**Tracked patrol robot: product brief**

**Who and why**
- Security and site operators want a radio-driven tracked robot to patrol yards and paths, showing live video.
- Each order differs slightly. We build about 40 a year, one customer at a time.

**What it must do**
- Carry 20 kg on its top.
- Drive at 4 km/h or more, turn on the spot, climb and hold on a 30° slope, and mount a 120 mm kerb.
- Patrol for 1.5 hours a charge at 800 W average draw, from a 48 V supply.
- Look all round without ever unwinding, swing to look behind within 4 s, and tilt from 15° below level to 80° above. The eye is at least 500 mm above ground.
- Offer two closed, removable housings on top for customers' small equipment. Each takes items 75 mm across and 80 mm high through a lid.
- Stop and hold when power or radio is lost, with a stop button within reach on top.

**Limits**
- Pass a 750 mm doorway.
- At most 1,200 mm long and 750 mm high.
- At most 110 kg empty.
- At least 100 mm clear under the body.

**Environment**
- Outdoors, −10 to 45 °C, IP54.
- Kerbs, mud and loose stones. The sides take a 200 N knock.

**Service**
- Track tension and drive adjustment with hand tools, without opening the body.

**Cost**
- Parts and labour under €14,000 a robot.
- Tooling for the whole product under €6,000, since 40 a year can't repay more.

The designer's answer:

**What the slope and the turn ask**

I size at the brief's limits: 110 kg plus 20 kg of payload, 1,275 N. On 30° the weight pulls back with 638 N, and I allow 8% of the normal load, 88 N, for rolling. Each belt runs 13 teeth of 40 mm pitch, so its cords run at 82.8 mm radius: 726 N / 2 × 0.0828 m = 30 N m a side.

Turning on the spot is worse. With friction 0.7, 790 mm of belt on the ground and 486 mm between belt centres, scrubbing takes 0.7 × 1,275 × 0.79 / 4 = 176 N m, or 363 N a belt. With rolling that is 34 N m a side.

A 750 W, 3,000 rpm motor gives 2.4 N m. Through a 20:1 worm reducer at about 70%, less a little for the chain, it gives 32 N m at 150 rpm. That is only 2 N m more than the slope asks, too little to promise a long climb. The turn uses part of the 60 N m peak. Speed is 2.5 turns/s × 0.52 m = 1.3 m/s, or 4.7 km/h. The motor's spring-applied 4 N m brake holds 4 × 20 = 80 N m at the sprocket, against 26 N m on the slope.

**Keeping the reducers off the ground**

The simplest drive puts the reducer's output straight into the track sprocket. But the sprocket's axis is only 98 mm up, and the reducer reaches 60 mm below its own axis. The body would hang at most 38 mm off the ground across its full width. So I lift the reducer to 187 mm, inside the hull, and bring the torque back down with an 08B chain, 196 mm between centres, in a closed case. At 60 N m the chain pulls 60 / 0.0265 = 2,260 N, about an eighth of its 17.8 kN breaking load. The reducer's output shaft takes that pull 38 mm outside its housing, which its maker must still confirm.

The belly now clears 110 mm. The price is the two chain cases: 36 mm thick, mostly beside the belts, and only 40 mm up at their lower ends.

The wheel shaft has two 6205 bearings of its own, in a housing that reaches into the cup-shaped sprocket. The belt's centre falls between the bearings, so its pull never reaches the reducer. The sprocket's tooth gaps have no floor, and mud is pushed through them and out of the cup.

**A frame inside the belt**

Idlers overhung from a plate beside the belt would be simple, but two belt runs at the 725 N peak pull make 1,450 N. At 55 mm overhang that bends a 15 mm axle to 240 MPa. Instead each wheel is two discs, with the belt's lugs passing between them and the frame's two plates inside that lane. Each disc then loads the axle 19 mm from its bearing: 725 × 19 = 13.8 N m, 42 MPa. The plates are 4.76 mm 6061-T6, 36 mm apart.

The front idler sits high, so that the belt rises in a slope from about 35 to 160 mm above ground. A 120 mm kerb edge lands on that slope. The idler's hub slides 25 mm, pushed by an M10 screw that a spanner reaches through the outer plate.

**Crossing a kerb**

As the robot tips over a kerb, one bogie a side can carry everything: 638 N each. With a factor of about 1.5 for the drop I take 950 N on a single roller. Rigid rollers would pass that shock straight to the frame, so I use four trailing arms, each with a rocking pair of rollers. The springs give 20 N/mm. Compressed 11 mm, four carry 880 N, the empty robot's estimated weight. At full lift each gives (11 + 28.6) × 20 = 790 N, more than the 638 N of the crest.

The spring stands directly above the bogie's pivot, which spares the arm most of the bending while both rollers carry. One roller alone rocks the bogie onto its stop, 22 mm from the pivot, which pushes back with 950 × 55 / 22 = 2.4 kN. The pivot pin then takes about 2.55 kN at the middle of a 90 mm span, some 340 MPa in 12 mm, so it is 42CrMo4.

**Hull and top**

The hull is 320 mm wide, enough for two gear motors side by side and a 240 mm wide battery. At 40 a year, a cast hull or moulded covers would spend the tooling money on their own. I choose 5052 sheet, laser cut, bent and welded. It asks for few, simple bends and even faces for the gaskets. The deck falls 10° each way from a ridge and sheds rain. It lies on a 6.35 mm rim, with foam squeezed from 3 to 2 mm by a spacer at each screw.

The two housings are spun drums, 280 mm across, since spinning needs only simple mandrels. Open nuts or a drain in the floor would let spray in, so nuts and floors are closed and the seams are welded all round. Foam under each lid is squeezed from 3 to 2 mm, like the deck's. The camera's covers are printed in PA12. Frames, arms and links are laser cut. Hubs, shafts and discs are turned. The chain case and reducer mount carry both hands' holes, so one piece serves either side. The roller tyres need a small two-cavity mould.

A 4.76 mm side plate outside each belt takes knocks. Eight spacers and a cross bar through the hull carry it. Under 200 N at its tail I estimate 55 MPa, to be tested.

Without straps a load would slide off on a slope, and the robot could break loose in a van. The deck's edges therefore have eight ears, each with a slot for a 25 mm strap. At 300 N an ear bends most beside its slot, where 22 mm of its width is left: 300 × 12 / 34 = 106 MPa, about two thirds of what the sheet bears. Four hold 1,200 N, six times the load's weight. To tie the robot down, the hull's side sheets have an eye each at nose and tail, for straps that cross between the tracks. A swerve at half the robot's weight puts 540 N sideways on two eyes, at the rim outside each hole, 34 mm from the wall: 270 × 34 / 155 = 59 MPa, about two thirds of what the sheet bears beside a weld. A ratchet could overload ears and eyes, so the straps are drawn tight by hand.

**A camera that never unwinds**

A plain cable would limit pan to less than a turn or two. An 18-way slip ring under a hollow spindle removes the limit. Square on the deck, the pan axis would lean 10° forward, and looking back the tilt would end 10° below level, 5° short. So the camera's plate is milled with a 10° wedge, which sets the axis upright. The pan stepper gives 0.18 N m × 60/16 = 0.68 N m holding. Turning 2.5 kg of 64 mm radius up to 60°/s in 0.2 s takes under 0.03 N m, and the rest is for drag and tilt of the ground. The tilt stepper gives 0.12 × 3.75 = 0.45 N m. The 125 g camera block, even 30 mm off the axis, asks 0.04 N m plus seal drag.

**Power and leads**

The bought battery holds 48 V × 30 Ah = 1,440 Wh. It lies low and ahead of centre, balancing the drives. A fan blows filtered air past battery, electronics and motors. The stop button cuts the feed of the contactor's coil and of both brakes, so the brakes close. If radio loss were left to the software, a hung processor could keep the tracks turning. A timer on the control board, apart from the processor, therefore opens the same feed 0.5 s after the last radio command. At full speed the robot covers 0.65 m in that time, before the brakes close. The power leads to the rear panel follow the left wall, the antenna leads the right. The deck's leads lie in loops, so that it lifts 200 mm before they are unplugged. No wire enters the track frames.

**Building and service**

The hull is welded and coated first. Then come the controller, fan and gear motors, the chain cases, and the track frames built on the bench. Belts go on from the side before the outer discs, slide rails and side plates. Battery, electronics and deck close the job. The chain is set by a screw from under the robot. A gear motor comes out only after the track frame and chain case on its side.

**Check against the brief**

- Payload 20 kg: drive and springs are sized for it, and 200 N in mid-deck, on a strip 200 mm wide, gives 200 × 280 / 4 / 308 = 45 MPa, where the sheet bears 160. Met. Drums and camera fill the top, so the load goes into the drums or takes the place of one.
- Speed: 4.7 km/h. Met.
- Slope: 80 N m to hold 26, met. To climb, 30 N m needed, about 32 available: with only 2 N m to spare before the peak is used, on a guessed efficiency, a long climb isn't shown. The makers' figures for the reducer's efficiency and the motor's torque in a hot hull must bear it out, or the motor must grow; grip and efficiency are to be tested.
- Turn on the spot: 34 N m at the mass limit, above the continuous rating but within the peak. Met for short turns. How long the motors bear it must be worked out; long turning is to be tested for heat.
- Kerb 120 mm: geometry suits; to be tested.
- Run time: 1,440 / 800 = 1.8 h from 48 V. Met when new and warm. The 1.5 h take 83% of the charge; if cold or age leaves less, the battery must grow. To be tested at −10 °C.
- Camera: endless pan, half a turn in 3.2 s, eye at 613 mm, tilt from −20 to +90° all round. Met.
- Housings: the smaller mouth is 84 mm, with 96 mm inside. Met. No lead runs into them, and removing one means lifting the deck. The four screw holes it leaves need sealed plugs, which aren't in the model yet.
- Stop and hold: the button is in reach on the deck, 45 mm from its right edge; button and loss of power met by the circuit; when radio commands cease or the processor hangs, the timer opens the same circuit, to be tested.
- Width 682 mm over the outermost screws, length 1,078 mm with the idler fully forward, height 676 mm. Met.
- Mass: estimated at 90 kg, and a tally of pieces may reach 98. Inside 110; to be weighed.
- Clearance: 110 mm under the hull, met; 40 mm under the chain cases, missed. Only raising the track sprockets would cure it, with new frames and belts, so I ask the buyer whether 40 mm there will do.
- IP54: to be tested for hull, camera and drums, and again with a load strapped down, since the ears pull the deck up between screws 245 mm apart and may open its gasket. If it does, the deck needs screws beside the ears.
- 45 °C and the 200 N knock: to be tested.
- Adjustment without opening the body: met for belt and chain.
- Cost and tooling: not costed. Before release, parts and labour must be priced against €14,000, and all tooling, mandrels and tyre mould included, against €6,000. Sheet metal, printed covers, two-handed pieces and bought drives serve them.

Weak spots still open: the side plate's tail is 15 mm off the ground and will touch where the belt sinks in, so it must be cut higher. The tensioner has no recoil spring for a trapped stone, and the suspension has no dampers. The belt's pull over a stone must be worked out, to settle whether that spring is needed, and kerb runs must show whether the arms need dampers.

One other can injure people. The front idlers are uncovered, the top roller lies open in the side plate's notch, and ahead of the hull's nose and behind its tail the wheels lie open on the inside too; each can draw in a hand. Safe guarding is missed. The side plate, leaving the tension screw in reach, and guards on the hull's ends must keep hands out. Their shape has still to be worked out: it must clear the idler at both ends of its slide and a kerb under the belt's slope, leave the hull's four eyes in reach, and close the 28 mm between belt and side plate, which lets fingers in. The model below doesn't have these guards.

I won't release the design until they are in, the open points above are settled and the buyer has agreed to the 40 mm under the chain cases.

design.py (build123d, millimetres) builds the pieces and their assembly, and ends with product, the parts list, where each made piece names the folder of its shop programs. Its other words: bodies: what moves as one, the first standing still; joins: how the copies of a body hold; joints: a tree, each at 0 in the pose drawn; stops: copies that meet at the end of a range; couples: gears, screws, belts and cables; followers: pushed along until they touch; rolls: how it runs on the floor; springs: their two ends; cables: drawn only; order: each copy with the way it comes from, and how far; show: about six seconds of the product at work; along: threaded on before the wire is fixed; carries: the load of its use; yearly: how many are made in a year; spec: the ratings, loads, sizes and flows of such a product; drives: what moves each axis; tools: tool points with their payload. Part 1 of 4:

FILE: design.py
"""Tracked patrol robot: ridge-decked hull, two sprung rubber tracks, pan-tilt camera and two empty drums. The front is toward -x, the left track at -y."""

import math
from contextlib import contextmanager

from build123d import *


# ---- Stock and standard sizes
THIN, SHEET, PLATE, THICK, SLAB = 1.9, 3.04, 4.76, 6.35, 19.05
PITCH = {2.5: 0.45, 3: 0.5, 4: 0.7, 5: 0.8, 6: 1, 8: 1.25, 10: 1.5, 12: 1.5}  # M12 x 1.5 is the glands' thread
CORE = {2.5: 2.05, 3: 2.5, 4: 3.3, 5: 4.2, 6: 5, 8: 6.8, 10: 8.5, 12: 10.5}  # tap drills
CLEAR = {2.5: 2.9, 3: 3.4, 4: 4.5, 5: 5.5, 6: 6.6, 8: 9, 10: 11}  # clearance holes
CLINCH = {4: (5.4, 7.9, 2), 5: (6.4, 8.7, 2), 6: (8.7, 11, 4)}  # self-clinching nuts: hole, body, height
BLIND_NUTS = {4: (5.3, 9.6, 5.5), 6: (8.5, 11.5, 9.5)}  # the closed ones: barrel, height, thread
BONDED_SEALS = {5: (5.7, 7.4, 10), 6: (6.7, 8.2, 11)}  # bore, the steel ring's bore, outside; 1 thick
BOLT_O_RING, BOLT_RECESS = (10, 2), (14, 1.5)  # round each bolt and dowel that passes the hull's wall
SMA = (6.35, 0.706, 11)  # 1/4-36 bulkhead thread: diameter, pitch, length
BEARINGS = {"6002": (15, 32, 9), "6205": (25, 52, 15), "6804": (20, 32, 7), "6802": (15, 24, 5)}  # bore, outside, width
KEY_W, KEY_H, KEY_DEEP, KEY_TOP = 8, 7, 4, 15.8  # DIN 6885 on a 25 shaft
POINT = 140  # drills' point angle
EDGE = 0.5  # lead-in chamfers
SEAL_GRIP = (0.5, 0.2)  # of a lip seal, on the diameter: on its shaft, in its bore
SEAT, THIN_SEAT, JOURNAL, SLIP = -0.02, -0.01, 0.01, -0.02  # on the diameter: N7 seats for outer rings that turn, lighter ones for thin rings, k5 journals, shafts that slide in
FREE_SEAT, END_FLOAT = 0.01, 0.2  # H7 seats, in which a pair of standing outer rings floats between its shoulders
BEND_R = 3.5

# ---- Hull; places are (x, z), and on deck and panel (along, y)
HULL_HALF = 160
HULL_INSIDE = HULL_HALF - PLATE
RIDGE, DECK_SLOPE, PANEL_SLOPE = (-23, 435), 10, 35
DECK_FRONT, DECK_REAR, PANEL_L, DECK_CORNER, PANEL_CORNER = 472, 333, 144, 15, 3
FLOOR_Z, FLOOR_FRONT, FLOOR_REAR = 110, -340, 330
GASKET_T, GASKET_GAP, GASKET_SPACER_D, RIM_BEND_R = 3, 2, 8, 10  # soft closed-cell EPDM, squeezed by a third down to a spacer at each screw
SKIN = SHEET + GASKET_GAP + THICK  # deck, squeezed gasket and rim
KNEE = SKIN * math.tan(math.radians(PANEL_SLOPE - DECK_SLOPE) / 2)
HATCH_HALF, DECK_HATCH, PANEL_HATCH = 140, (-447, 308), (12, 122)
PANEL_LAND = (24, 190)  # the rim under the panel's top edge: how far down it reaches, its length
DECK_SCREWS = [(u, s * 148) for u in (-217, 60, 305) for s in (-1, 1)] + [(-463, s * 140) for s in (-1, 1)]
PANEL_SCREWS = [(u, s * 148) for u in (14, 71, 128) for s in (-1, 1)] + [(u, s * 50) for u in (14, 133) for s in (-1, 1)]
CROSS_BAR, CROSS_BAR_D, CROSS_BAR_THREAD, BOSS_D, BOSS_H = (48, 175), 31.75, 22, 34, 5
BAY_X, BAY_L, BULKHEAD_H, BULKHEAD_FLANGE = -167, 294, 135, 32  # battery bay
BATTERY, BATTERY_TRAY, PAD_T, PAD_GAP = (290, 240, 125), (284, 250, 40), 5, 3.5
BATTERY_GRIP, BATTERY_SOCKET_AT, BATTERY_SOCKET, BATTERY_PLUG_H = (130, 76, 36), (125, -100), (24, 16, 9), 30
BAY_TOP = FLOOR_Z + SHEET + BULKHEAD_H
FLANGE_HOLE, STRAP_Y, STRAP_W, BUFFER_Y, BUFFER = 22, 60, 40, 122, 15
BAY_HOLE_X, FLANGE_NUTS = BAY_L / 2 + FLANGE_HOLE, [(5, STRAP_Y), (4, BUFFER_Y)]
SADDLES = [(40, 330), (170, 330)]  # for the leads on each wall
DECK_EYES, DECK_EAR, STRAP_SLOT = (-430, -300, 140, 265), (50, 25), (28, 6, 10)  # for a load's straps: places along the deck; each ear's length and reach; its slot's length, width and distance from the hull's side
HULL_EYES, HULL_EYE = [(-1, 170), (1, 150)], (52, 20, 16)  # for tying the robot down: end and distance up its wall; diameter, hole, distance out from the wall
CONTROLLER, CONTROLLER_X, CONTROLLER_HOLES, THERMAL_PAD = (130, 140, 25), 135, (110, 120), 1
CONTROLLER_SOCKETS = {"plus": (12, -45, -10), "minus": (12, -45, -30), "CAN": (10, -45, 20), "left phases": (20, 40, -22), "right phases": (20, 40, 22), "left encoder": (12, -10, -30),
                      "right encoder": (12, -10, 30)}  # diameter, place
FAN, FAN_T, FAN_FLANGE, FAN_HOLES, AIR_HOLE, INLET_UP, OUTLET_UP = 120, 38, 5, 105, 114, 165, 110  # it blows in at the nose and out at the tail, so far up each wall
GUARD, GUARD_T, MAT_T, LOUVRE_PITCH = 126, 12, 6, 10

# ---- Running gear; y is measured outward from the middle plane
UPPER_IDLER, UPPER_D = (-442, 217), 150
TOP_ROLLER, TOP_D = (81, 297), 114
BELT_W, BELT_CARCASS, BELT_TREAD, BELT_PITCH, BELT_PITCHES = 110, 10, 8, 40, 59
BELT_T = BELT_CARCASS + BELT_TREAD
LOWER_D, SPROCKET_D, ROLLER_D = 140, 160, 70
LOWER_IDLER, SPROCKET = (-350, BELT_T + LOWER_D / 2), (440, BELT_T + SPROCKET_D / 2)
LUG_W, LUG_H, LUG_ROOT, LUG_TIP = 45, 14, 17, 10
BLOCK_W, BLOCK_ROOT, BLOCK_TIP = 35, 26, 20
STANDOFF_D, STANDOFF_L, STANDOFF_THREAD, FRAME_T, FRAME_GAP = 30, 60, 18, PLATE, 36
INNER_Y = HULL_HALF + STANDOFF_L
TRACK_Y = INNER_Y + FRAME_T + FRAME_GAP / 2
OUTER_Y = TRACK_Y + FRAME_GAP / 2
SPACER_L = 60
SIDE_Y = OUTER_Y + FRAME_T + SPACER_L
FRAME_OUTLINE = [(-479, 247, 29), (-479, 195, 29), (-372, 52, 30), (-330, 52, 30), (-292, 104, 20), (-252, 116, 20), (-230, 97, 15), (-190, 97, 15), (-173, 144, 10), (-8, 144, 10),
                 (15, 97, 15), (55, 97, 15), (72, 144, 10), (258, 144, 15), (285, 100, 15), (352, 96, 8), (358, 135, 40), (387, 168, 8), (382, 190, 8), (100, 329, 30), (55, 329, 25), (20, 290, 30),
                 (-45, 285, 20), (-75, 306, 12), (-105, 280, 20), (-235, 271, 20), (-268, 283, 12), (-318, 247, 20)]  # x, z, radius
FRAME_WINDOWS = [(-205, 228, 44), (-88, 188, 40), (5, 222, 52), (108, 210, 50), (300, 162, 40)]  # x, z, diameter
FRAME_POSTS = [(320, 122), (345, 170)]  # they tie the plates together under the side plate's tail
STANDOFFS = [(-270, 172), (-150, 238), (-45, 238), (-45, 170)]
SPACERS = [(-266, 269), (-188, 186), (-75, 292), (-15, 268), (195, 165), (278, 197), (340, 110), (372, 170)]
SIDE_OUTLINE = [(-279, 300, 4), (-277, 193, 10), (-238, 148, 30), (-222, 97, 15), (-194, 97, 15), (-160, 136, 30), (5, 130, 20), (28, 102, 15), (58, 102, 15), (90, 136, 20),
                (138, 110, 20), (224, 137, 50), (455, 2, 50), (516, 66, 60), (484, 162, 70), (292, 267, 20), (252, 255, 30), (172, 299, 10), (53, 350, 0)]
SIDE_NOTCH = (86, 296, 136)  # round the top roller
RAIL_FROM, RAIL_L, RAIL_H, RAIL_GAP, RAIL_SCREW_IN, RAIL_SCREW_DOWN = 58, 242, 37, 5, 30, 27
RAIL_SCREWS = (RAIL_SCREW_IN, RAIL_L - RAIL_SCREW_IN)
RAIL_REBATE = (5, 16)  # wide and deep: the lane of the belt's lugs
WHEEL_GROOVE, DISC_W, DISC_RIM, DISC_WEB, DISC_HUB_D, DISC_NOSE_D = 50, 27, 5, 5, 24, 20
DISC_HOLES, DISC_HOLE_AT, DISC_HOLE, DISC_HOLE_R, DISC_EYE_AT, DISC_EYE = 5, 0.58, 0.29, 7, 0.78, 0.16  # places and sizes as shares of the radius
DISC_RECESS_D, DISC_RECESS = 16, 2.5
HUB_D, HUB_SPIGOT_D, HUB_HALF, HUB_BORE, HUB_CIRCLE = 60, 38, 24, 28, 49
AXLE_HALF, AXLE_COLLAR_D, AXLE_THREAD, HUB_THREAD = 44, 19, 17, 11
SLIDE_BACK, SLIDE_OUT, SLIDE_PLAY, SLIDE_POCKET = 20, 5, 0.2, 3
BRIDGE, BRIDGE_AT, BRIDGE_HOLES, TENSION_SCREW_L, SPANNER_WINDOW = (20, 46), 102, 30, 100, ((133, -9), 44, 56)
ARM_PIVOTS, ARM_Z, ARM_L, ARM_DROP, ARM_HALF, ARM_TAIL, ARM_T = (-210, 35), 118, 120, 40, 14, 36, 18
ARM_DROOP, ARM_SWING = 4, 14  # down and up from the ride height
ARM_NOSE_R, ARM_TAB, PIN_D, PIN_PLAY, PIN_THREAD, SLEEVE_D, SLEEVE_BORE = 12, (10, 8), 12, 0.04, 13, 18, 12.1
STOP_D, STOP_W, REBOUND_AT, BUMP_AT = 20, 26, -28, 85
BUSH = (12, 14, 9, 20, 1)  # bore, outside, length, flange, its thickness
SPRING_D, SPRING_WIRE, SPRING_COILS, SPRING_FREE, SPRING_FITTED = 32, 4.5, 10, 106, 95  # 20 N/mm: the four carry the sprung weight as drawn, and 790 N each on the bump stop
SPRING_BLOCK, SPRING_BLOCK_HOLES, SPRING_SPIGOT = (38, 14), 22, (22, 8)
BOGIE_SPAN, BOGIE_W, BOGIE_ROCK, LINK_R, ROCK_PIN_D, ROCK_PIN_HOLE, ROCK_PIN_L, ROCK_PIN_AT = 100, 90.3, 15, 12, 10, 9.97, 100, 22
BOGIE_RISE = ARM_Z - ARM_DROP - BELT_T - ROLLER_D / 2
LINK_EYE, LINK_EYE_AT = 11, (25, -17)
ROLLER_W, ROLLER_SEAT_D, ROLLER_CORE_D, ROLLER_BORE = 88, 54, 38, 25
TYRE_W = (ROLLER_W - WHEEL_GROOVE) / 2 - 1

# ---- Track drive
CHAIN_PITCH, CHAIN_ROLLER, CHAIN_INNER, CHAIN_W, CHAIN_PLATE, CHAIN_TEETH, CHAIN_LINKS = 12.7, 8.51, 7.75, 16, 11.8, 13, 44  # ISO 606 08B-1
CHAIN_C, CHAIN_SLOPE = 196, 27
CHAIN_R = CHAIN_PITCH / 2 / math.sin(math.pi / CHAIN_TEETH)
CHAIN_WHEEL_T, CHAIN_WHEEL_L, CHAIN_WHEEL_HUB, CHAIN_Y = 7.2, 25, 40, 177
REDUCER = (SPROCKET[0] - CHAIN_C * math.cos(math.radians(CHAIN_SLOPE)), SPROCKET[1] + CHAIN_C * math.sin(math.radians(CHAIN_SLOPE)))
OUTPUT_KEY = 90 - CHAIN_SLOPE  # the keys' directions as drawn
WHEEL_KEY = OUTPUT_KEY - (1 - CHAIN_C / CHAIN_PITCH % 1) * 360 / CHAIN_TEETH
CASE_W, CASE_T, CASE_FLOOR, CASE_POCKET, CASE_NOSE, CASE_END, CASE_R = 80, 36, 8, 71, 64, 56, 10
CASE_HEAD, CASE_HEAD_W = (-48, 118), 112
SHOE_L, SHOE_H, SHOE_R, SHOE_W, SHOE_HOLE, CHAIN_SCREW_L = 48, 12, 60, CASE_T - CASE_FLOOR - 0.6, (10.5, 7), 55  # 18 of travel take up 1.6% of chain wear
CASE_BOLTS = [(u * 38, v * 45) for u in (-1, 1) for v in (-1, 1)]
CASE_DOWELS, DOWEL, DOWEL_DEPTH, MOUNT_HOLDS = [(0, -49), (0, 49)], (8, 32), 10, [(-56, 0), (56, 0)]
CASE_TIES, TIE_D, TIE_SUNK, CASE_THREADS = [(-51, 0), (60, -45)], 16, 2, {8: 17, 6: 11, 4: 9}
TIE_SEATS = sorted({(u, s * v) for u, v in CASE_TIES for s in (-1, 1)})  # both hands, so that one case serves either side
LID_SCREWS = [(u, s * v) for u, v in ((110, 46), (CHAIN_C + 46, 29)) for s in (-1, 1)]
CASE_Y = HULL_HALF + SHEET + CASE_T  # its outer face
OUTPUT_HOLE, LID_NEST, LID_RELIEF, CAP_D, PLUG_D, PILOT_PLAY = 42, 41, 11, 35, 20, 0.15
HOUSING_D, HOUSING_FLANGE_D, HOUSING_FLANGE_T, HOUSING_PILOT_D, HOUSING_PILOT, HOUSING_BORE, HOUSING_CIRCLE = 64, 98, 8, 60, 5, 46, 86
SHAFT_D, SHAFT_COLLAR_D, SHAFT_THREAD, RUNNER_D, RUNNER_L, RUNNER_NOSE_D = 25, 31, 16, 35, 10, 32
WHEEL_FACE_Y = TRACK_Y + WHEEL_GROOVE / 2  # the floor of the track sprocket's cup
BEARING_Y = (CHAIN_Y - CHAIN_WHEEL_T / 2 + CHAIN_WHEEL_L + RUNNER_L, WHEEL_FACE_Y - RUNNER_L - BEARINGS["6205"][2])
TEETH, TOOTH_TIP_R, TOOTH_ROOT_R, TOOTH_GAP_R, TOOTH_MOUTH, CUP_D = 13, 78, 62, 7.2, 22, 102
CORD_DEPTH = TEETH * BELT_PITCH / math.tau - SPROCKET_D / 2  # the belt's cords run on the sprocket's pitch circle
TOOTH_GAP = [((TOOTH_ROOT_R + TOOTH_GAP_R, 0), TOOTH_GAP_R), ((TOOTH_TIP_R + 5, 0), TOOTH_MOUTH / 2)]  # between two circles
SPROCKET_RIM, SPROCKET_HUB_D, SPROCKET_HUB_L, SPROCKET_WINDOWS, RING_CIRCLE, RING_THREAD = 9, 48, 37, (6, 75, 22), 134, 12
END_WASHER_D, END_GAP = 32, 0.5
MOUNT_D, MOUNT_T, MOUNT_BORE, OUTPUT_SEAL, O_RING, O_RING_GROOVE = 140, 16, 38, (35, 47, 7), (56, 2.5), (3.4, 1.9)
MOUNT_RECESS, MOUNT_SUNK, MOUNT_THREAD, SEAL_LEAD = 3, (14, 8.5), 10.5, (1.5, 3)  # the lead-in for a lip seal is that of DIN 3760
WORM_CENTRES, REDUCER_W, REDUCER_SHAFT_L, REDUCER_PILOT, REDUCER_CIRCLE, REDUCER_FLANGE, REDUCER_RATIO = 50, 87, 92, 70, 85, 80, 20  # size 50 worm reducer
REDUCER_Y = HULL_INSIDE - MOUNT_T - REDUCER_W / 2
MOTOR_W, MOTOR_L, MOTOR_PILOT, MOTOR_CIRCLE, MOTOR_SHAFT_D, MOTOR_FLANGE_T, BRAKE_L, ENCODER_L = 80, 110, 70, 90, 19, 8, 36, 18  # 80 frame servo motor
MOTOR_SOCKETS = {"phases": (22, -45, 54), "brake": (12, -MOTOR_L - BRAKE_L / 2, 50), "encoder": (12, -MOTOR_L - BRAKE_L - 7.5, 42)}  # diameter, place along the shaft, height
OUTPUT_SHAFT_Y = (REDUCER_Y - REDUCER_SHAFT_L / 2 + END_GAP, REDUCER_Y + REDUCER_SHAFT_L / 2, CHAIN_Y + CHAIN_WHEEL_T / 2 - CHAIN_WHEEL_L, CHAIN_Y + CHAIN_WHEEL_T / 2 - END_GAP)  # end, shoulders, end
WHEEL_SHAFT_Y = (CHAIN_Y - CHAIN_WHEEL_T / 2 + END_GAP, BEARING_Y[0] + BEARINGS["6205"][2], BEARING_Y[1], WHEEL_FACE_Y + SPROCKET_HUB_L - END_GAP)
OUTPUT_KEYS = [("A", 50, REDUCER_Y), ("B", 20, OUTPUT_SHAFT_Y[3] - 20 / 2)]  # form, length, middle; a square-ended B lies flush with the shaft's end
WHEEL_KEYS = [("B", 20, WHEEL_SHAFT_Y[0] + 20 / 2), ("B", 36, WHEEL_SHAFT_Y[3] - 36 / 2)]

# ---- Drums
DRUM_D, DRUM_CIRCLE, FRONT_DRUM_AT, REAR_DRUM_AT = 280, 200, -367, 205
FRONT_DRUM_H, FRONT_SHOULDER_H, FRONT_SHOULDER_R, FRONT_LID_D, FRONT_LID_H, FRONT_MOUTH, FRONT_LID_CIRCLE = 100, 92, 10, 168, 11, 120, 146
FRONT_LID_RIBS, FRONT_LID_RIB, FRONT_LID_RING, FRONT_LID_BOSS, FRONT_LID_SUNK = 6, 7, 132, 44, 5
REAR_DRUM_H, REAR_SHOULDER_H, REAR_SHOULDER_R, REAR_BEAD, REAR_PAN_H, REAR_PAN_R, REAR_MOUTH, REAR_LID_CIRCLE = 100, 86, 4, 12, 80, 6, 84, 108
REAR_LID_STEPS, REAR_LID_FIELD = [(146, 7), (130, 18), (84, 27)], (58, 1.5)  # diameter, height of its top; the sunk middle
FRONT_STEP, REAR_ROLL = (228, 4), (12, 4)  # the step in the front drum's top: diameter, height; the raised ring round the rear one's: width, height
REAR_PAN_D = DRUM_D - 2 * THIN - 0.4
LID_SPIGOT, LID_WALL, LID_SUNK_D, FRONT_SCREW_SUNK, REAR_SCREW_SUNK, LID_REBATE = 3, 4, 8, 4.5, 7.5, 8  # the rebate for the lid's foam is so much smaller than the screws' circle

# ---- Camera; z is measured from the foot's underside
CAMERA_AT, CAMERA_D, FOOT_SHOULDER, TILT_Z = -123, 128, 52, 180
FOOT_SEAM, COVER_SEAM, SEAM = 12, 70, (1.5, 0.5)  # their heights; width and depth
CAMERA_PLATE, CAMERA_PLATE_HOLES, CAMERA_RISE, FOOT_CIRCLE, FOOT_SINK = 136, 112, 19, 110, 13.5  # the foot's middle stands so far above the deck
FOOT_BORE, FOOT_WELL, FOOT_STEP, FOOT_FLOOR, FOOT_GLAND_Z, FOOT_GLANDS, GLAND_SEAT = 110, 96, 14, 4, 23, (20, 62), (18, 1.5)
MOTOR_RELIEF = (42, 25.8, 44)  # in the foot's step: radius, width, angle
WEEP, WEEP_AT = (3, 18), Rot(0, 0, 160) * Pos(CAMERA_D / 2, 0, FOOT_FLOOR + 1) * Rot(0, 90, 0)  # drains the foot
FOOT_H, PAN_PLATE_D, PAN_PLATE_TOP, PAN_BOSS_D, PAN_BOSS_Z, PAN_SHOULDER = 62, 122, 68, 40, (60, 77), 29  # the plate is the lid of the foot's neck, and the covers' skirt hangs over both
PAN_SCREWS, PAN_SCREW_R, POST_ANGLES, POST_R, POST_L = (40, 140, 220, 320), 58, (0, 110, 250), 44, 20
MOTOR_PLATE_D, MOTOR_PLATE_Z = 102, PAN_BOSS_Z[0] - POST_L - SHEET
PAN_SLIDE_W, PAN_SLIDE_HOLES, PAN_SLIDE_TRAVEL, PAN_SLIDE_ARCS = 58, 48, (-0.5, 4), (39, 107)
PLATFORM_D, PLATFORM_Z, SPINDLE_END, SPINDLE_BORE, SPINDLE_DEPTH, SPINDLE_SHOULDER_D = 108, (78, 83), 41, 12, 33, 23.5
SLIP_RING_D, SLIP_RING_L, SLIP_RING_FLANGE, SLIP_RING_HOLES, SLIP_ROTOR_D, SLIP_ROTOR_L = 12.5, 26, 26, 20, 6, 9
PAN_HOME, TILT_HOME, HALL_D, HALL_L, MAGNET, GROMMET_D = (20, 20), 30, 4, 16, (6, 3), 12
GT2_PITCH, GT2_W, SMALL_PULLEY, LARGE_PULLEY, PAN_BELT, TILT_BELT = 2, 6, 16, 60, 76, 124  # teeth
PAN_BELT_Z, TILT_BELT_Y, TILT_MOTOR_X = 54.5, 47.5, 22
PAN_MOTOR, TILT_MOTOR = (35, 34, 26, 3), (28, 51, 23, 2.5)  # NEMA 14 and 11: square, length, hole pitch, thread
STEPPER_PILOT, STEPPER_SHAFT, SMALL_THREAD, FOOT_THREAD = 22, (5, 18), 7, 9
CHEEK_Y, CHEEK_T, CHEEK_FOOT, CHEEK_R, CHEEK_SCREWS = 34.5, 6, (-30, 38), 20, (-22, 2)
HEAD_D, HEAD_HALF, HEAD_WALL, HEAD_FACE, WINDOW_D, WINDOW_T = 126, 30.5, 2.5, 57, 44, 2
HEAD_DISC_D, HEAD_DISC_T, HEAD_MOUTH, HEAD_CIRCLE, TRUNNION_SHOULDER_D, TRUNNION_STUB, TRUNNION_BORE = 100, 4.5, 81, 90, 18, (8, 58), 7
TRUNNION_SEAL, HEAD_LEAD_D = (TRUNNION_SHOULDER_D, 24, 3), 3
TILT_RANGE, TILT_PIN, TILT_PIN_Y, TILT_PIN_ANGLE, TILT_STOP_R, TILT_STOP_HEAD, TRUNNION_END = (-25, 95), (4, 14), 43, 125, 16, 7, 46.5  # a pin in the cable trunnion meets two screw heads
CAMERA_BLOCK, CAMERA_BLOCK_HOLES, CAMERA_SEAT_D = (56, 41, 45), 34, 50
TAPPING_HOLE, TAPPING_CORE, HEAD_SUNK_D, HEAD_SUNK, BLOCK_SUNK = 3.2, 2.3, 6, 2.5, 3.5
COVER_WALL, COVER_GAP, COVER_CHIN, COVER_SCREWS, COVER_TIE = 2, 1, 136, (-30, 30), (57.5, 140)
COVER_LAP, COVER_LAP_PLAY, COVER_DRAIN = 3, 0.2, (6, 5)  # the halves' lap joint; the four gutters that empty the head's cradle
COVER_TIE_NOTCH = 15  # from here on the tie screws' pockets lie open to the side, so that their lips end blunt
COVER_DRAIN_MOUTH = 58  # the gutters lie open to the cradle over this length, so that their roofs begin a full wall thick

# ---- Electrics
# The mast stands 18 below the knee, so that its nut clears the rim
MAST_AT, MAST_L, WHIPS_AT, WHIP_L, ANTENNA_HOLE = (18, -122), 168, [(70, -128), (70, 128)], 175, 16  # the mast on an SMA bulkhead socket, the whips on N type
ISOLATOR_AT, ISOLATOR_HOLE, SOCKET_AT, SOCKET_HOLE, VENT_AT = (50, 66), 22.3, (52, -12), 20.2, (97, 0)
STOP_AT, STOP_HOLE, CLIP_D = (-170, 115), 22.3, 15
DECK_GLANDS, GLAND_HOLE, ELBOW_R = [(56, 60), (56, 115)], 12.2, 16
TRAY, TRAY_Z, TRAY_NOTCH = (360, 272), BAY_TOP + BUFFER, (60, 52)
BOARD, BOARD_T, BOARD_CORNER, BOARD_AT, BOARD_HOLES, BOARD_POST = (150, 100), 1.6, 3, (-75, -5), (140, 90), 10  # on the tray
TRAY_UNITS = {"Command radio": ((-75, 100), (90, 50, 22)), "Video radio": ((75, 100), (100, 56, 26)), "Converter": ((85, 25), (74, 60, 32)), "Contactor": ((120, -45), (46, 44, 56)),
              "Fuse holder": ((42, -105), (70, 30, 24)), "Current sensor": ((-45, -105), (36, 26, 34)), "Converter fuse": ((151, -12), (26, 18, 22)),
              "Charge fuse": ((60, -70), (26, 18, 22))}  # place, size of the case
UNIT_EAR, UNIT_EAR_T = 7, 3  # from each end of the case to its screw
BOARD_POSTS = [(u * BOARD_HOLES[0] / 2, v * BOARD_HOLES[1] / 2) for u in (-1, 0, 1) for v in (-1, 1)]
BOARD_SOCKETS = {"supply": (66, 28), "contactor": (66, -12), "CAN": (66, -30), "current": (52, -42), "right brake": (30, -42), "left brake": (16, -42), "stop": (-14, -42), "command radio": (-34, 42),
                 "video radio": (-15, 42), "camera": (28, 42), "fan": (-68, -4)}  # on the control board
PANEL_NUTS = {12: (15, 4, 1.5), 16: (19, 3, 1), 20: (23, 3, 1), 22: (27, 5, 1)}  # across flats, height, pitch
HEX_STANDOFFS = {"Plate spacer": (6, 13, SPACER_L, 0), "Board standoff": (3, 5.5, BOARD_POST, 6), "Motor standoff": (3, 5.5, POST_L, 6)}  # thread, across flats, length, stud (0: tapped at both ends)

UP, DOWN = (Align.CENTER, Align.CENTER, Align.MIN), (Align.CENTER, Align.CENTER, Align.MAX)
CUT = Mode.SUBTRACT
FLIP = Rot(180, 0, 0)
SIDES = {-1: "left", 1: "right"}


# ---- Places

def polar(r, angle, centre=(0, 0)):
    return centre[0] + r * math.cos(math.radians(angle)), centre[1] + r * math.sin(math.radians(angle))


def circle_of(d, count, start=0, centre=(0, 0)):
    return [polar(d / 2, start + k * 360 / count, centre) for k in range(count)]


def corners(length, width, centre=(0, 0)):
    return [(centre[0] + a * length / 2, centre[1] + b * width / 2) for a in (-1, 1) for b in (-1, 1)]


def xz(place):
    return place.position.X, place.position.Z


def leaf(u, y=0, h=0):
    """On the deck's top, u behind the ridge, in the frame of its front half."""
    return Rot(0, 2 * DECK_SLOPE * (u > 0), 0) * Pos(u, y, h)


DECK = Pos(RIDGE[0], 0, RIDGE[1]) * Rot(0, -DECK_SLOPE, 0)
PANEL = DECK * leaf(DECK_REAR) * Rot(0, PANEL_SLOPE - DECK_SLOPE, 0)
CAMERA = DECK * leaf(CAMERA_AT) * Rot(0, DECK_SLOPE, 0) * Pos(0, 0, CAMERA_RISE)  # upright
HULL_NOSE, HULL_TAIL = xz(DECK * leaf(DECK_CORNER - DECK_FRONT, 0, -SKIN)), xz(PANEL * Pos(PANEL_L - SHEET, 0, -SKIN))


def outward(s, point, y, turn=0):
    """On side s at (x, z): z points outboard, x is turned up from the rear by turn."""
    return Pos(point[0], s * y, point[1]) * Rot(0, -turn, 0) * Rot(-90 * s, 0, 0)


def upright(s, y, t=0, point=(0, 0), turn=0):
    """For a flat piece drawn in side view, from y to y + t on side s."""
    return Pos(point[0], -y if s < 0 else y + t, point[1]) * Rot(0, -turn, 0) * Rot(90, 0, 0)


def on_case(point):
    """A point of the chain case in side view."""
    return polar(point[1], 90 - CHAIN_SLOPE, polar(point[0], -CHAIN_SLOPE, REDUCER))


def on_end_wall(end, up):
    """On the outside of the hull's nose (-1) or tail (1), so far up from the floor: z points out and x down the wall."""
    foot, (x, z) = (FLOOR_FRONT, HULL_NOSE) if end < 0 else (FLOOR_REAR, HULL_TAIL)
    lean = math.degrees(math.atan2(abs(x - foot), z - FLOOR_Z))
    return Pos(foot, 0, FLOOR_Z) * Rot(0, 0, 90 * (1 - end)) * Rot(0, 90 + lean, 0) * Pos(-up, 0, 0)


def wrap(wheels):
    """A belt clockwise round wheels (centre, radius; negative for one that presses on its back): the outward direction of the run that leaves each."""
    return [math.degrees(math.atan2(b[1] - a[1], b[0] - a[0]) + math.acos((r - q) / math.dist(a, b))) for (a, r), (b, q) in zip(wheels, wheels[1:] + wheels[:1])]


def sweep_angle(way, on, r):
    """How far the belt turns clockwise on a wheel, from one run to the next."""
    return (way - on) % 360 - 360 * (r < 0)


def along(wheels, s=None):
    """The place s along that belt (x the way it runs, y outward), or with no s the lengths of its runs and bends."""
    ways, lengths = wrap(wheels), []
    for k, (centre, r) in enumerate(wheels):
        (far, q), way = wheels[(k + 1) % len(wheels)], ways[k]
        lengths += [math.dist(polar(r, way, centre), polar(q, way, far)), q * math.radians(sweep_angle(way, ways[(k + 1) % len(wheels)], q))]
    if s is None:
        return lengths
    s, k = s % sum(lengths), 0
    while s > lengths[k]:
        s, k = s - lengths[k], k + 1
    (centre, r), way = wheels[(k + 1) // 2 % len(wheels)], ways[k // 2]
    return Pos(*centre) * Rot(0, 0, way - 90 - k % 2 * math.degrees(s / r)) * Pos(0 if k % 2 else s, r)


def gt2_wheels(teeth):
    """The large pulley at the origin and the small one along x, at the distance that a belt of so many teeth sets."""
    wheels = [((0, 0), LARGE_PULLEY * GT2_PITCH / math.tau), ((teeth, 0), SMALL_PULLEY * GT2_PITCH / math.tau)]
    for _ in range(12):
        wheels[1] = ((wheels[1][0][0] + (teeth * GT2_PITCH - sum(along(wheels))) / 2, 0), wheels[1][1])
    return wheels


def chain_links(wheels):
    """Length and number of links of each run and bend; on a sprocket a link is a chord."""
    arc = math.tau * CHAIN_R / CHAIN_TEETH
    return [(length, length / pitch) for length, pitch in zip(along(wheels), (CHAIN_PITCH, arc, CHAIN_PITCH, CHAIN_PITCH, CHAIN_PITCH, arc))]


def chain_wheels():
    """Both sprockets, and the shoe pushed into the lower run until a new chain is taut."""
    v = -CHAIN_R - SHOE_R
    for _ in range(40):
        wheels = [((0, 0), CHAIN_R), ((CHAIN_C, 0), CHAIN_R), ((CHAIN_C / 2, v), -SHOE_R - CHAIN_PLATE / 2)]
        v += 2 * CHAIN_PITCH * (CHAIN_LINKS - sum(links for _, links in chain_links(wheels)))
    return wheels


TRACK_WHEELS = [(TOP_ROLLER, TOP_D / 2), (SPROCKET, SPROCKET_D / 2), (LOWER_IDLER, LOWER_D / 2), (UPPER_IDLER, UPPER_D / 2)]
CHAIN_WHEELS = chain_wheels()
SHOE_V = CHAIN_WHEELS[2][0][1] + SHOE_R - SHOE_H  # its back
AIR_WAYS = [on_end_wall(-1, INLET_UP), on_end_wall(1, OUTLET_UP)]
RAIL = along(TRACK_WHEELS, RAIL_FROM) * Pos(0, -RAIL_GAP)
RAIL_HOLES = [tuple((RAIL * Pos(u, -RAIL_SCREW_DOWN)).position)[:2] for u in RAIL_SCREWS]
PAN_MOTOR_X = -gt2_wheels(PAN_BELT)[1][0][0]
TILT_MOTOR_Z = TILT_Z - math.sqrt(gt2_wheels(TILT_BELT)[1][0][0] ** 2 - TILT_MOTOR_X ** 2)
CABLE_WAY = (16, round(TILT_MOTOR_Z) + 6)  # diameter, height
BRIDGE_X = UPPER_IDLER[0] + BRIDGE_AT
BRIDGE_SCREWS = [(BRIDGE_X, UPPER_IDLER[1] + v * BRIDGE_HOLES / 2) for v in (-1, 1)]
SPRING_Z = ARM_Z + ARM_HALF


def hub_screws(centre):
    return circle_of(HUB_CIRCLE, 3, 30, centre)


def arm_pins(x):
    """The pivot of the arm at x, its rebound stop and its bump stop."""
    pivot, off = (x, ARM_Z), ARM_HALF + STOP_D / 2
    return [pivot] + [polar(off, 90 + angle, polar(at, angle, pivot)) for at, angle in ((REBOUND_AT, -ARM_DROOP), (BUMP_AT, ARM_SWING))]


def spring_block_screws(x):
    return [(x + ARM_L + u * SPRING_BLOCK_HOLES / 2, SPRING_Z + SPRING_FITTED + SPRING_BLOCK[1] / 2) for u in (-1, 1)]


def tilt_stops():
    """The two screws on the cable cheek, in side view."""
    off = math.degrees(math.asin((TILT_PIN[0] + TILT_STOP_HEAD) / 2 / TILT_STOP_R))
    return [polar(TILT_STOP_R, TILT_PIN_ANGLE - end - math.copysign(off, end), (0, TILT_Z)) for end in TILT_RANGE]


def board_posts():
    return [(BOARD_AT[0] + x, BOARD_AT[1] + y) for x, y in BOARD_POSTS]


def unit_screws(name):
    (x, y), size = TRAY_UNITS[name]
    return [(x + u * (size[0] / 2 + UNIT_EAR), y) for u in (-1, 1)]


# ---- Features

def barrel(d, z0, z1, mode=Mode.ADD):
    with Locations((0, 0, min(z0, z1))):
        Cylinder(d / 2, abs(z1 - z0), align=UP, mode=mode)


def drilled(d, depth):
    """A blind hole down from each location, with the drill's point."""
    barrel(d, 0, -depth, CUT)
    with Locations((0, 0, -depth)):
        Cone(0, d / 2, d / 2 / math.tan(math.radians(POINT / 2)), align=DOWN, mode=CUT)


def bearing_seat(size, free=False):
    """Its diameter and depth."""
    _, d, width = BEARINGS[size]
    return (d + FREE_SEAT, width + END_FLOAT / 2) if free else (d + (THIN_SEAT if size.startswith("68") else SEAT), width)


def tap_drill_depth(d, depth):
    return depth + 2.5 * PITCH[d]


def tapped(d, depth):
    barrel(d, 0, -depth, CUT)
    drilled(CORE[d], tap_drill_depth(d, depth))


def holes(d, points):
    """Round holes in a sketch."""
    with Locations(*points):
        Circle(d / 2, mode=CUT)


def break_rims(builder, rims, size=EDGE):
    """Chamfers the circles about z that are given as (diameter, z)."""
    circles = builder.edges().filter_by(GeomType.CIRCLE)
    chamfer([e for e in circles if any(abs(e.radius - d / 2) < 1e-3 and (e.arc_center - Vector(0, 0, z)).length < 1e-3 for d, z in rims)], size)


def round_corners(builder, points):
    """Fillets a sketch's corners that are given as (x, y, radius)."""
    for x, y, r in points:
        if r:
            fillet(builder.vertices().sort_by_distance((x, y, 0))[0], r)


def outline(points):
    """A sketch through (x, y, corner radius)."""
    with BuildSketch(mode=Mode.PRIVATE) as shape:
        Polygon(*[p[:2] for p in points], align=None)
        round_corners(shape, points)
    return shape.sketch


def folded(skin, t, r):
    """The section of a sheet whose outer skin runs anticlockwise through these points, with inside radius r."""
    ways = [(Vector(b) - Vector(a)).normalized().rotate(Axis.Z, 90) for a, b in zip(skin, skin[1:])]
    inner = [Vector(p) + (m + n) * (t / (1 + m.dot(n))) for p, m, n in zip(skin, ways[:1] + ways, ways + ways[-1:])]
    radii = [0, *(r if isinstance(r, list) else [r] * (len(skin) - 2)), 0]
    hollow = [False, *[m.cross(n).Z < 0 for m, n in zip(ways, ways[1:])], False]
    return outline([(*p, q and q + t * (not h)) for p, q, h in zip(skin, radii, hollow)] + [(p.X, p.Y, q + t * h) for p, q, h in zip(inner, radii, hollow)][::-1])


def band(wheels, off):
    """The area inside a belt's line, grown by off."""
    ways = wrap(wheels)
    with BuildSketch(mode=Mode.PRIVATE) as shape:
        with BuildLine():
            for k, (centre, r) in enumerate(wheels):
                (far, q), way, on = wheels[(k + 1) % len(wheels)], ways[k], ways[(k + 1) % len(wheels)]
                Line(polar(r + off, way, centre), polar(q + off, way, far))
                ThreePointArc(polar(q + off, way, far), polar(q + off, way - sweep_angle(way, on, q) / 2, far), polar(q + off, on, far))
        make_face()
    return shape.sketch


def keyway(top=KEY_TOP, w=KEY_W):
    with Locations((top / 2, 0, 0)):
        Box(top, w, 400, mode=CUT)


def pin(d, length, thread, depth):
    """A round pin about its middle, tapped at both ends."""
    with BuildPart() as part:
        Cylinder(d / 2, length)
        chamfer(part.edges().filter_by(GeomType.CIRCLE), EDGE)
        with Locations(Pos(0, 0, length / 2), FLIP * Pos(0, 0, length / 2)):
            tapped(thread, depth)
    return part.part


def sleeve(d, bore, length, edge=EDGE):
    with BuildPart() as part:
        barrel(d, 0, length)
        barrel(bore, 0, length, CUT)
        if edge:
            break_rims(part, [(d, 0), (d, length)], edge)
    return part.part


# ---- Hull: laser-cut 5052 round a 6061 cross bar, welded watertight

def make_hull_side():
    ridge = (RIDGE[0], RIDGE[1] - SKIN / math.cos(math.radians(DECK_SLOPE)))
    eyes = [xz(on_end_wall(*place) * Pos(0, 0, HULL_EYE[2])) for place in HULL_EYES]
    with BuildPart() as side:
        with BuildSketch():
            add(outline([(*HULL_NOSE, 0), (FLOOR_FRONT, FLOOR_Z, BEND_R + SHEET), (FLOOR_REAR, FLOOR_Z, BEND_R + SHEET), (*HULL_TAIL, 0),
                         (*xz(PANEL * Pos(KNEE, 0, -SKIN)), 0), (*ridge, RIM_BEND_R)]))
            with Locations(*eyes):
                Circle(HULL_EYE[0] / 2)
            holes(HULL_EYE[1], eyes)
            holes(CLEAR[8], STANDOFFS + [on_case(p) for p in CASE_BOLTS])
            holes(CROSS_BAR_D + 0.25, [CROSS_BAR])
            holes(OUTPUT_HOLE, [REDUCER])
            holes(DOWEL[0] + 0.2, [on_case(p) for p in CASE_DOWELS])
            holes(CLEAR[5], [on_case(p) for p in MOUNT_HOLDS])
        extrude(amount=PLATE)
    return side.part


def make_belly():
    nose = Vector(HULL_NOSE[0], HULL_NOSE[1] - FLOOR_Z)
    nose -= (nose - Vector(FLOOR_FRONT, 0)).normalized() * 1.2  # root gap under the rim
    with BuildPart() as belly:
        with BuildSketch(Plane.XZ):
            add(folded([(nose.X, nose.Y), (FLOOR_FRONT, 0), (FLOOR_REAR, 0), (HULL_TAIL[0], HULL_TAIL[1] - FLOOR_Z)], SHEET, BEND_R))
        extrude(amount=HULL_INSIDE, both=True)
        with Locations(*corners(*CONTROLLER_HOLES, (CONTROLLER_X, 0))):
            barrel(4, 0, SHEET, CUT)  # flush studs
        with Locations(*[Pos(0, 0, -FLOOR_Z) * place for place in AIR_WAYS]):
            barrel(AIR_HOLE, 1, -SHEET - 1, CUT)
            with Locations(*corners(FAN_HOLES, FAN_HOLES)):
                barrel(CLEAR[4], 1, -SHEET - 1, CUT)
    return belly.part


def ridge_sheet(under, t, front, rear, half, hatch):
    """A layer of the deck, its top so far under the deck's, bent round the ridge."""
    apex = (-under * math.tan(math.radians(DECK_SLOPE)), -under)
    with BuildPart() as layer:
        with BuildSketch(Plane.XZ):
            add(folded([xz(leaf(rear, 0, -under)), apex, (-front, -under)], t, RIM_BEND_R + SKIN - under - t))
        extrude(amount=half, both=True)
        fillet(layer.edges().filter_by(Axis.Z).group_by(Axis.X)[0], DECK_CORNER)
        for end in DECK_HATCH if hatch else ():
            with BuildSketch(Plane(leaf(end / 2))):
                with Locations((-math.copysign(15, end), 0)):
                    RectangleRounded(abs(end) + 30, 2 * HATCH_HALF, 10)
            extrude(amount=-2 * SKIN, mode=CUT)
    return layer.part


def make_deck_rim():
    with BuildPart() as rim:
        add(ridge_sheet(SKIN - THICK, THICK, DECK_FRONT, DECK_REAR - KNEE, HULL_HALF, True))
        with Locations(*[leaf(*p) for p in DECK_SCREWS]):
            barrel(5, 0, -SKIN - 1, CUT)
    return rim.part


def make_deck_gasket():
    with BuildPart() as gasket:
        add(ridge_sheet(SKIN - THICK - GASKET_T, GASKET_T, DECK_FRONT - 1, DECK_REAR - KNEE, HULL_HALF - 1, True))
        with Locations(*[leaf(*p) for p in DECK_SCREWS]):
            barrel(GASKET_SPACER_D, 0, -SKIN, CUT)
    return gasket.part


def drum_screws(at):
    return circle_of(DRUM_CIRCLE, 4, 45, (at, 0))


def make_deck():
    with BuildPart() as deck:
        add(ridge_sheet(0, SHEET, DECK_FRONT, DECK_REAR - 1, HULL_HALF, False))
        for u in DECK_EYES:
            with BuildSketch(Plane(leaf(u))):
                RectangleRounded(DECK_EAR[0], 2 * (HULL_HALF + DECK_EAR[1]), 8)
                with Locations(*[(0, s * (HULL_HALF + STRAP_SLOT[2])) for s in SIDES]):
                    RectangleRounded(*STRAP_SLOT[:2], 2.5, mode=CUT)
            extrude(amount=-SHEET)
        for d, points in ((CLEAR[5], DECK_SCREWS), (CLEAR[6], drum_screws(FRONT_DRUM_AT) + drum_screws(REAR_DRUM_AT)), (STOP_HOLE, [STOP_AT]), (GLAND_HOLE, DECK_GLANDS),
                          (CLINCH[6][0], corners(CAMERA_PLATE_HOLES, CAMERA_PLATE_HOLES, (CAMERA_AT, 0)))):
            with Locations(*[leaf(*p) for p in points]):
                barrel(d, 1, -SHEET - 1, CUT)
    return deck.part


def panel_sheet(t, start, half, hole, hatch):
    with BuildPart() as layer:
        with BuildSketch() as shape:
            with Locations(((start + PANEL_L) / 2, 0)):
                Rectangle(PANEL_L - start, 2 * half)
            fillet(shape.vertices().group_by(Axis.X)[-1], PANEL_CORNER)
            if hatch:
                (top, bottom), (land, length) = PANEL_HATCH, PANEL_LAND
                side = [(land, length / 2, 5), (top, length / 2 + land - top, 5), (top, HATCH_HALF, 10), (bottom, HATCH_HALF, 10)]
                add(outline([(u, -y, r) for u, y, r in side] + side[::-1]), mode=CUT)
            holes(hole, PANEL_SCREWS)
        extrude(amount=t)
    return layer.part


def make_rear_rim():
    return panel_sheet(THICK, KNEE, HULL_HALF, 5, True)


def make_rear_gasket():
    return panel_sheet(GASKET_T, KNEE, HULL_HALF - 1, GASKET_SPACER_D, True)


def make_rear_panel():
    with BuildPart() as panel:
        add(panel_sheet(SHEET, 1, HULL_HALF, CLEAR[5], False))
        for d, points in ((ANTENNA_HOLE + 0.2, WHIPS_AT), (SMA[0] + 0.15, [MAST_AT]), (ISOLATOR_HOLE, [ISOLATOR_AT]), (SOCKET_HOLE, [SOCKET_AT]), (GLAND_HOLE, [VENT_AT])):
            with Locations(*points):
                barrel(d, 0, SHEET, CUT)
    return panel.part


def make_bulkhead():
    with BuildPart() as wall:
        with BuildSketch(Plane.XZ):
            add(folded([(BULKHEAD_FLANGE, 0), (0, 0), (0, -BULKHEAD_H)], SHEET, BEND_R))
        extrude(amount=HULL_INSIDE, both=True)
        for thread, y in FLANGE_NUTS:
            with Locations((FLANGE_HOLE, -y), (FLANGE_HOLE, y)):
                barrel(CLINCH[thread][0], 0, -SHEET, CUT)
    return wall.part


def make_battery_tray():
    length, width, high = BATTERY_TRAY
    with BuildPart() as tray:
        with BuildSketch(Plane.XZ):
            add(folded([(-width / 2 - SHEET, high), (-width / 2 - SHEET, 0), (width / 2 + SHEET, 0), (width / 2 + SHEET, high)], SHEET, BEND_R))
        extrude(amount=length / 2, both=True)
        with BuildSketch():
            RectangleRounded(width - 100, length - 80, 15)
        extrude(amount=SHEET, mode=CUT)
    return tray.part


def make_battery_pad():
    with BuildPart() as pad:
        with BuildSketch():
            RectangleRounded(BATTERY_TRAY[0] - 10, STRAP_W - 4, 3)
        extrude(amount=PAD_T)
    return pad.part


def make_battery_strap():
    with BuildPart() as strap:
        with BuildSketch():
            RectangleRounded(BAY_L + 2 * BULKHEAD_FLANGE, STRAP_W, 6)
            holes(CLEAR[5], [(-BAY_HOLE_X, 0), (BAY_HOLE_X, 0)])
        extrude(amount=SHEET)
    return strap.part


def make_electronics_tray():
    with BuildPart() as tray:
        with BuildSketch():
            RectangleRounded(*TRAY, 8)
            holes(CLEAR[4], corners(2 * BAY_HOLE_X, 2 * BUFFER_Y))
            holes(CLINCH[4][0], [p for name in TRAY_UNITS for p in unit_screws(name)])
            holes(3, board_posts())
            with Locations(BOARD_AT):
                RectangleRounded(BOARD[0] - 40, BOARD[1] - 30, 10, mode=CUT)
            with Locations((BATTERY_SOCKET_AT[0], BATTERY_SOCKET_AT[1] - TRAY_NOTCH[1] / 2)):  # fingers reach the battery's plug here
                RectangleRounded(TRAY_NOTCH[0], 2 * TRAY_NOTCH[1], 8, mode=CUT)
        extrude(amount=SHEET)
    return tray.part


def make_control_board():
    with BuildPart() as board:
        with BuildSketch():
            RectangleRounded(*BOARD, BOARD_CORNER)
            holes(3.2, BOARD_POSTS)
        extrude(amount=BOARD_T)
    return board.part


def make_cross_bar():
    with BuildPart() as bar:
        Cylinder(CROSS_BAR_D / 2, 2 * SIDE_Y)
        with Locations(Pos(0, 0, SIDE_Y), FLIP * Pos(0, 0, SIDE_Y)):
            tapped(10, CROSS_BAR_THREAD)
    return bar.part


# ---- Track frames

def frame_plate(outer):
    """The inner plate takes the mounting screws; the outer one lets a key through to them, and a spanner to the tension screw."""
    with BuildPart() as plate:
        with BuildSketch():
            add(outline(FRAME_OUTLINE))
            holes(HUB_SPIGOT_D, [LOWER_IDLER, TOP_ROLLER])
            holes(CLEAR[5], hub_screws(LOWER_IDLER) + hub_screws(TOP_ROLLER))
            with Locations((UPPER_IDLER[0] + (SLIDE_BACK - SLIDE_OUT) / 2, UPPER_IDLER[1])):
                SlotCenterToCenter(SLIDE_BACK + SLIDE_OUT, HUB_SPIGOT_D + SLIDE_PLAY, mode=CUT)
            holes(CLEAR[6], BRIDGE_SCREWS + FRAME_POSTS + [p for x in ARM_PIVOTS for p in arm_pins(x) + spring_block_screws(x)])
            holes(CROSS_BAR_D + 1.25, [CROSS_BAR])
            holes(16 if outer else CLEAR[8], STANDOFFS + [on_case(p) for p in CASE_TIES])
            for x, z, d in FRAME_WINDOWS:
                holes(d, [(x, z)])
            if outer:
                holes(CLEAR[6], SPACERS)
                holes(CLINCH[6][0], RAIL_HOLES)
                with Locations(Pos(*UPPER_IDLER) * Pos(*SPANNER_WINDOW[0])):
                    RectangleRounded(*SPANNER_WINDOW[1:], 6, mode=CUT)
        extrude(amount=FRAME_T)
    return plate.part


def make_inner_frame():
    return frame_plate(False)


def make_outer_frame():
    return frame_plate(True)


def make_standoff():
    with BuildPart() as standoff:
        add(pin(STANDOFF_D, STANDOFF_L, 8, STANDOFF_THREAD))
        with Locations(Pos(0, 0, STANDOFF_L / 2), FLIP * Pos(0, 0, STANDOFF_L / 2)):
            barrel(BOLT_RECESS[0], 0, -BOLT_RECESS[1], CUT)  # at both ends, so that it goes in either way round
    return standoff.part


def make_side_plate():
    with BuildPart() as plate:
        with BuildSketch() as shape:
            add(outline(SIDE_OUTLINE))
            holes(SIDE_NOTCH[2], [SIDE_NOTCH[:2]])
            fillet([v for v in shape.vertices() if abs(math.dist((v.X, v.Y), SIDE_NOTCH[:2]) - SIDE_NOTCH[2] / 2) < 1e-3 and v.Y > SIDE_NOTCH[1] + 1], 2)
            holes(CLEAR[6], SPACERS)
            holes(CLEAR[10], [CROSS_BAR])
        extrude(amount=PLATE)
    return plate.part


def make_boss():
    with BuildPart() as boss:
        barrel(BOSS_D, 0, BOSS_H)
        break_rims(boss, [(BOSS_D, BOSS_H)], 1.5)
        barrel(CLEAR[10], 0, BOSS_H, CUT)
    return boss.part


def make_slide_rail():
    with BuildPart() as rail:
        with BuildSketch():
            add(outline([(0, -RAIL_H, 3), (RAIL_L, -RAIL_H, 3), (RAIL_L, -8, 3), (RAIL_L - 30, 0, 40), (30, 0, 40), (0, -8, 3)]))
            holes(CLEAR[6], [(u, -RAIL_SCREW_DOWN) for u in RAIL_SCREWS])
        extrude(amount=SLAB)
        with Locations((0, 0, SLAB)):
            Box(RAIL_L, RAIL_REBATE[1], RAIL_REBATE[0], align=(Align.MIN, Align.MAX, Align.MAX), mode=CUT)
    return rail.part


def hub(width):
    """A housing about its middle for two 6002 bearings, with a spigot for each frame plate."""
    seat, deep = bearing_seat("6002", True)
    with BuildPart() as part:
        Cylinder(HUB_D / 2, width)
        Cylinder(HUB_SPIGOT_D / 2 - 0.02, 2 * HUB_HALF)
        Cylinder(HUB_BORE / 2, 2 * HUB_HALF, mode=CUT)
        for s in SIDES:
            barrel(seat, s * (HUB_HALF - deep), s * HUB_HALF, CUT)
            break_rims(part, [(HUB_D, s * width / 2), (HUB_SPIGOT_D - 0.04, s * HUB_HALF), (seat, s * HUB_HALF)])
    return part.part


def make_idler_hub():
    with BuildPart() as part:
        add(hub(FRAME_GAP))
        with Locations(*[Pos(*p) * turn * Pos(0, 0, FRAME_GAP / 2) for p in hub_screws((0, 0)) for turn in (Pos(), FLIP)]):
            tapped(5, HUB_THREAD)
    return part.part


def make_tension_hub():
    with BuildPart() as part:
        add(hub(FRAME_GAP - 2 * SLIDE_PLAY))
        with Locations(Rot(0, 90, 0)):
            barrel(CLEAR[10], HUB_D / 2 - SLIDE_POCKET, HUB_D, CUT)  # the screw's tip bears here
    return part.part


def make_tension_bridge():
    with BuildPart() as bridge:
        Box(BRIDGE[1], FRAME_GAP, BRIDGE[0])
        Cylinder(10 / 2, BRIDGE[0], mode=CUT)
        with Locations(*[Rot(90 * s, 0, 0) * Pos(v * BRIDGE_HOLES / 2, 0, FRAME_GAP / 2) for s in SIDES for v in (-1, 1)]):
            tapped(6, PIN_THREAD)
    return bridge.part

def make_idler_axle():
    d, _, width = BEARINGS["6002"]
    with BuildPart() as axle:
        add(pin(d + SLIP, 2 * AXLE_HALF, 6, AXLE_THREAD))
        Cylinder((d + JOURNAL) / 2, 2 * HUB_HALF - 1)
        Cylinder(AXLE_COLLAR_D / 2, 2 * (HUB_HALF - width))
        with Locations(Pos(0, 0, AXLE_HALF), FLIP * Pos(0, 0, AXLE_HALF)):
            drilled(CORE[6], tap_drill_depth(6, AXLE_THREAD))
    return axle.part


def disc_openings(d):
    """Five rounded hexagons and five eyes between them."""
    with BuildSketch(mode=Mode.PRIVATE) as openings:
        with PolarLocations(round(DISC_HOLE_AT * d / 2), DISC_HOLES):
            RegularPolygon(round(DISC_HOLE * d / 2), 6)
        fillet(openings.vertices(), DISC_HOLE_R)
        with PolarLocations(round(DISC_EYE_AT * d / 2), DISC_HOLES, 180 / DISC_HOLES):
            Circle(round(DISC_EYE * d / 2) / 2)
    return openings.sketch


def idler_disc(d):
    """Half a wheel, dished from inside; z is measured from the track's middle."""
    inside, face, bore = WHEEL_GROOVE / 2, WHEEL_GROOVE / 2 + DISC_W, BEARINGS["6002"][0]
    with BuildPart() as disc:
        barrel(d, inside, face)
        barrel(DISC_NOSE_D, HUB_HALF, inside)
        with BuildSketch(Plane.XY.offset(inside)):
            Circle(d / 2 - DISC_RIM)
            Circle(DISC_HUB_D / 2, mode=CUT)
        extrude(amount=DISC_W - DISC_WEB, mode=CUT)
        barrel(bore, HUB_HALF, AXLE_HALF + 1, CUT)
        barrel(CLEAR[6], HUB_HALF, face, CUT)
        barrel(DISC_RECESS_D, face - DISC_RECESS, face, CUT)
        break_rims(disc, [(d, inside), (d, face)], 1)
        break_rims(disc, [(bore, HUB_HALF)])
        extrude(Pos(0, 0, face) * disc_openings(d), amount=-DISC_WEB, mode=CUT)
    return disc.part


def make_upper_idler_disc():
    return idler_disc(UPPER_D)


def make_lower_idler_disc():
    return idler_disc(LOWER_D)


def make_top_roller_disc():
    return idler_disc(TOP_D)


# ---- Suspension

def make_suspension_arm():
    tab, high = ARM_TAB[0] / 2, ARM_HALF + ARM_TAB[1]
    low, back = -ARM_DROP - ROCK_PIN_AT - ARM_NOSE_R, ARM_L + SPRING_D / 2 + 2
    with BuildPart() as arm:
        with BuildSketch():
            add(outline([(-ARM_TAIL, ARM_HALF, 3), (-ARM_TAIL, 0, 6), (-12, -ARM_HALF - 2, 15), (ARM_L - 30, -ARM_HALF + 2, 14), (ARM_L - ARM_NOSE_R - 4, -ARM_DROP, 20), (ARM_L - ARM_NOSE_R, low, 10),
                         (ARM_L + ARM_NOSE_R, low, 10), (back, -ARM_DROP, 20), (back, ARM_HALF, 1), (ARM_L + tab, ARM_HALF, 0), (ARM_L + tab, high, 2), (ARM_L - tab, high, 2), (ARM_L - tab, ARM_HALF, 0)]))
            holes(BUSH[1], [(0, 0), (ARM_L, -ARM_DROP)])
            holes(ROCK_PIN_HOLE, [(ARM_L, -ARM_DROP - ROCK_PIN_AT)])
        extrude(amount=ARM_T)
    return arm.part


def make_frame_pin():
    return pin(PIN_D - PIN_PLAY, FRAME_GAP, 6, PIN_THREAD)


def make_bogie_pin():
    return pin(PIN_D - PIN_PLAY, BOGIE_W, 6, PIN_THREAD)


def make_roller_axle():
    return pin(BEARINGS["6002"][0] + SLIP, BOGIE_W, 6, PIN_THREAD)


def sleeve_length(between):
    return round((between - ARM_T) / 2 - BUSH[4] - 0.22, 1)


def make_arm_sleeve():
    return sleeve(SLEEVE_D, SLEEVE_BORE, sleeve_length(FRAME_GAP))


def make_bogie_sleeve():
    return sleeve(SLEEVE_D, SLEEVE_BORE, sleeve_length(BOGIE_W))


def make_stop_rubber():
    return sleeve(STOP_D, PIN_D, STOP_W, 0)


def make_spring():
    return sleeve(SPRING_D, SPRING_D - 2 * SPRING_WIRE, SPRING_FITTED, 0)


def make_spring_block():
    length, high = SPRING_BLOCK
    with BuildPart() as block:
        Box(length, FRAME_GAP, high, align=DOWN)
        barrel(SPRING_SPIGOT[0], 0, SPRING_SPIGOT[1])
        with Locations(*[Pos(u * SPRING_BLOCK_HOLES / 2, 0, -high / 2) * Rot(90 * s, 0, 0) * Pos(0, 0, FRAME_GAP / 2) for s in SIDES for u in (-1, 1)]):
            tapped(6, PIN_THREAD)
    return block.part


def make_bogie_link():
    axles = [(u * BOGIE_SPAN / 2, -BOGIE_RISE) for u in (-1, 1)]
    with BuildPart() as link:
        with BuildSketch():
            add(band([(axles[0], LINK_R), ((0, 0), LINK_R), (axles[1], LINK_R)], 0))
            holes(CLEAR[6], [(0, 0), *axles])
            holes(LINK_EYE, [(u * LINK_EYE_AT[0], LINK_EYE_AT[1]) for u in (-1, 1)])
            SlotArc(CenterArc((0, 0), ROCK_PIN_AT, -90 - BOGIE_ROCK, 2 * BOGIE_ROCK), ROCK_PIN_D + 0.4, mode=CUT)
        extrude(amount=THICK)
    return link.part


def make_road_roller():
    seat, deep = bearing_seat("6002")
    with BuildPart() as roller:
        Cylinder(ROLLER_CORE_D / 2, ROLLER_W)
        for s in SIDES:
            barrel(ROLLER_SEAT_D, s * WHEEL_GROOVE / 2, s * ROLLER_W / 2)
            barrel(seat, s * (ROLLER_W / 2 - deep), s * ROLLER_W / 2, CUT)
            break_rims(roller, [(ROLLER_SEAT_D, s * ROLLER_W / 2), (seat, s * ROLLER_W / 2)])
        Cylinder(ROLLER_BORE / 2, ROLLER_W, mode=CUT)
    return roller.part


def make_roller_tyre():  # vulcanised onto the roller
    with BuildPart() as tyre:
        barrel(ROLLER_D, 0, TYRE_W)
        fillet(tyre.edges().filter_by(GeomType.CIRCLE), 2)
        barrel(ROLLER_SEAT_D, 0, TYRE_W, CUT)
    return tyre.part
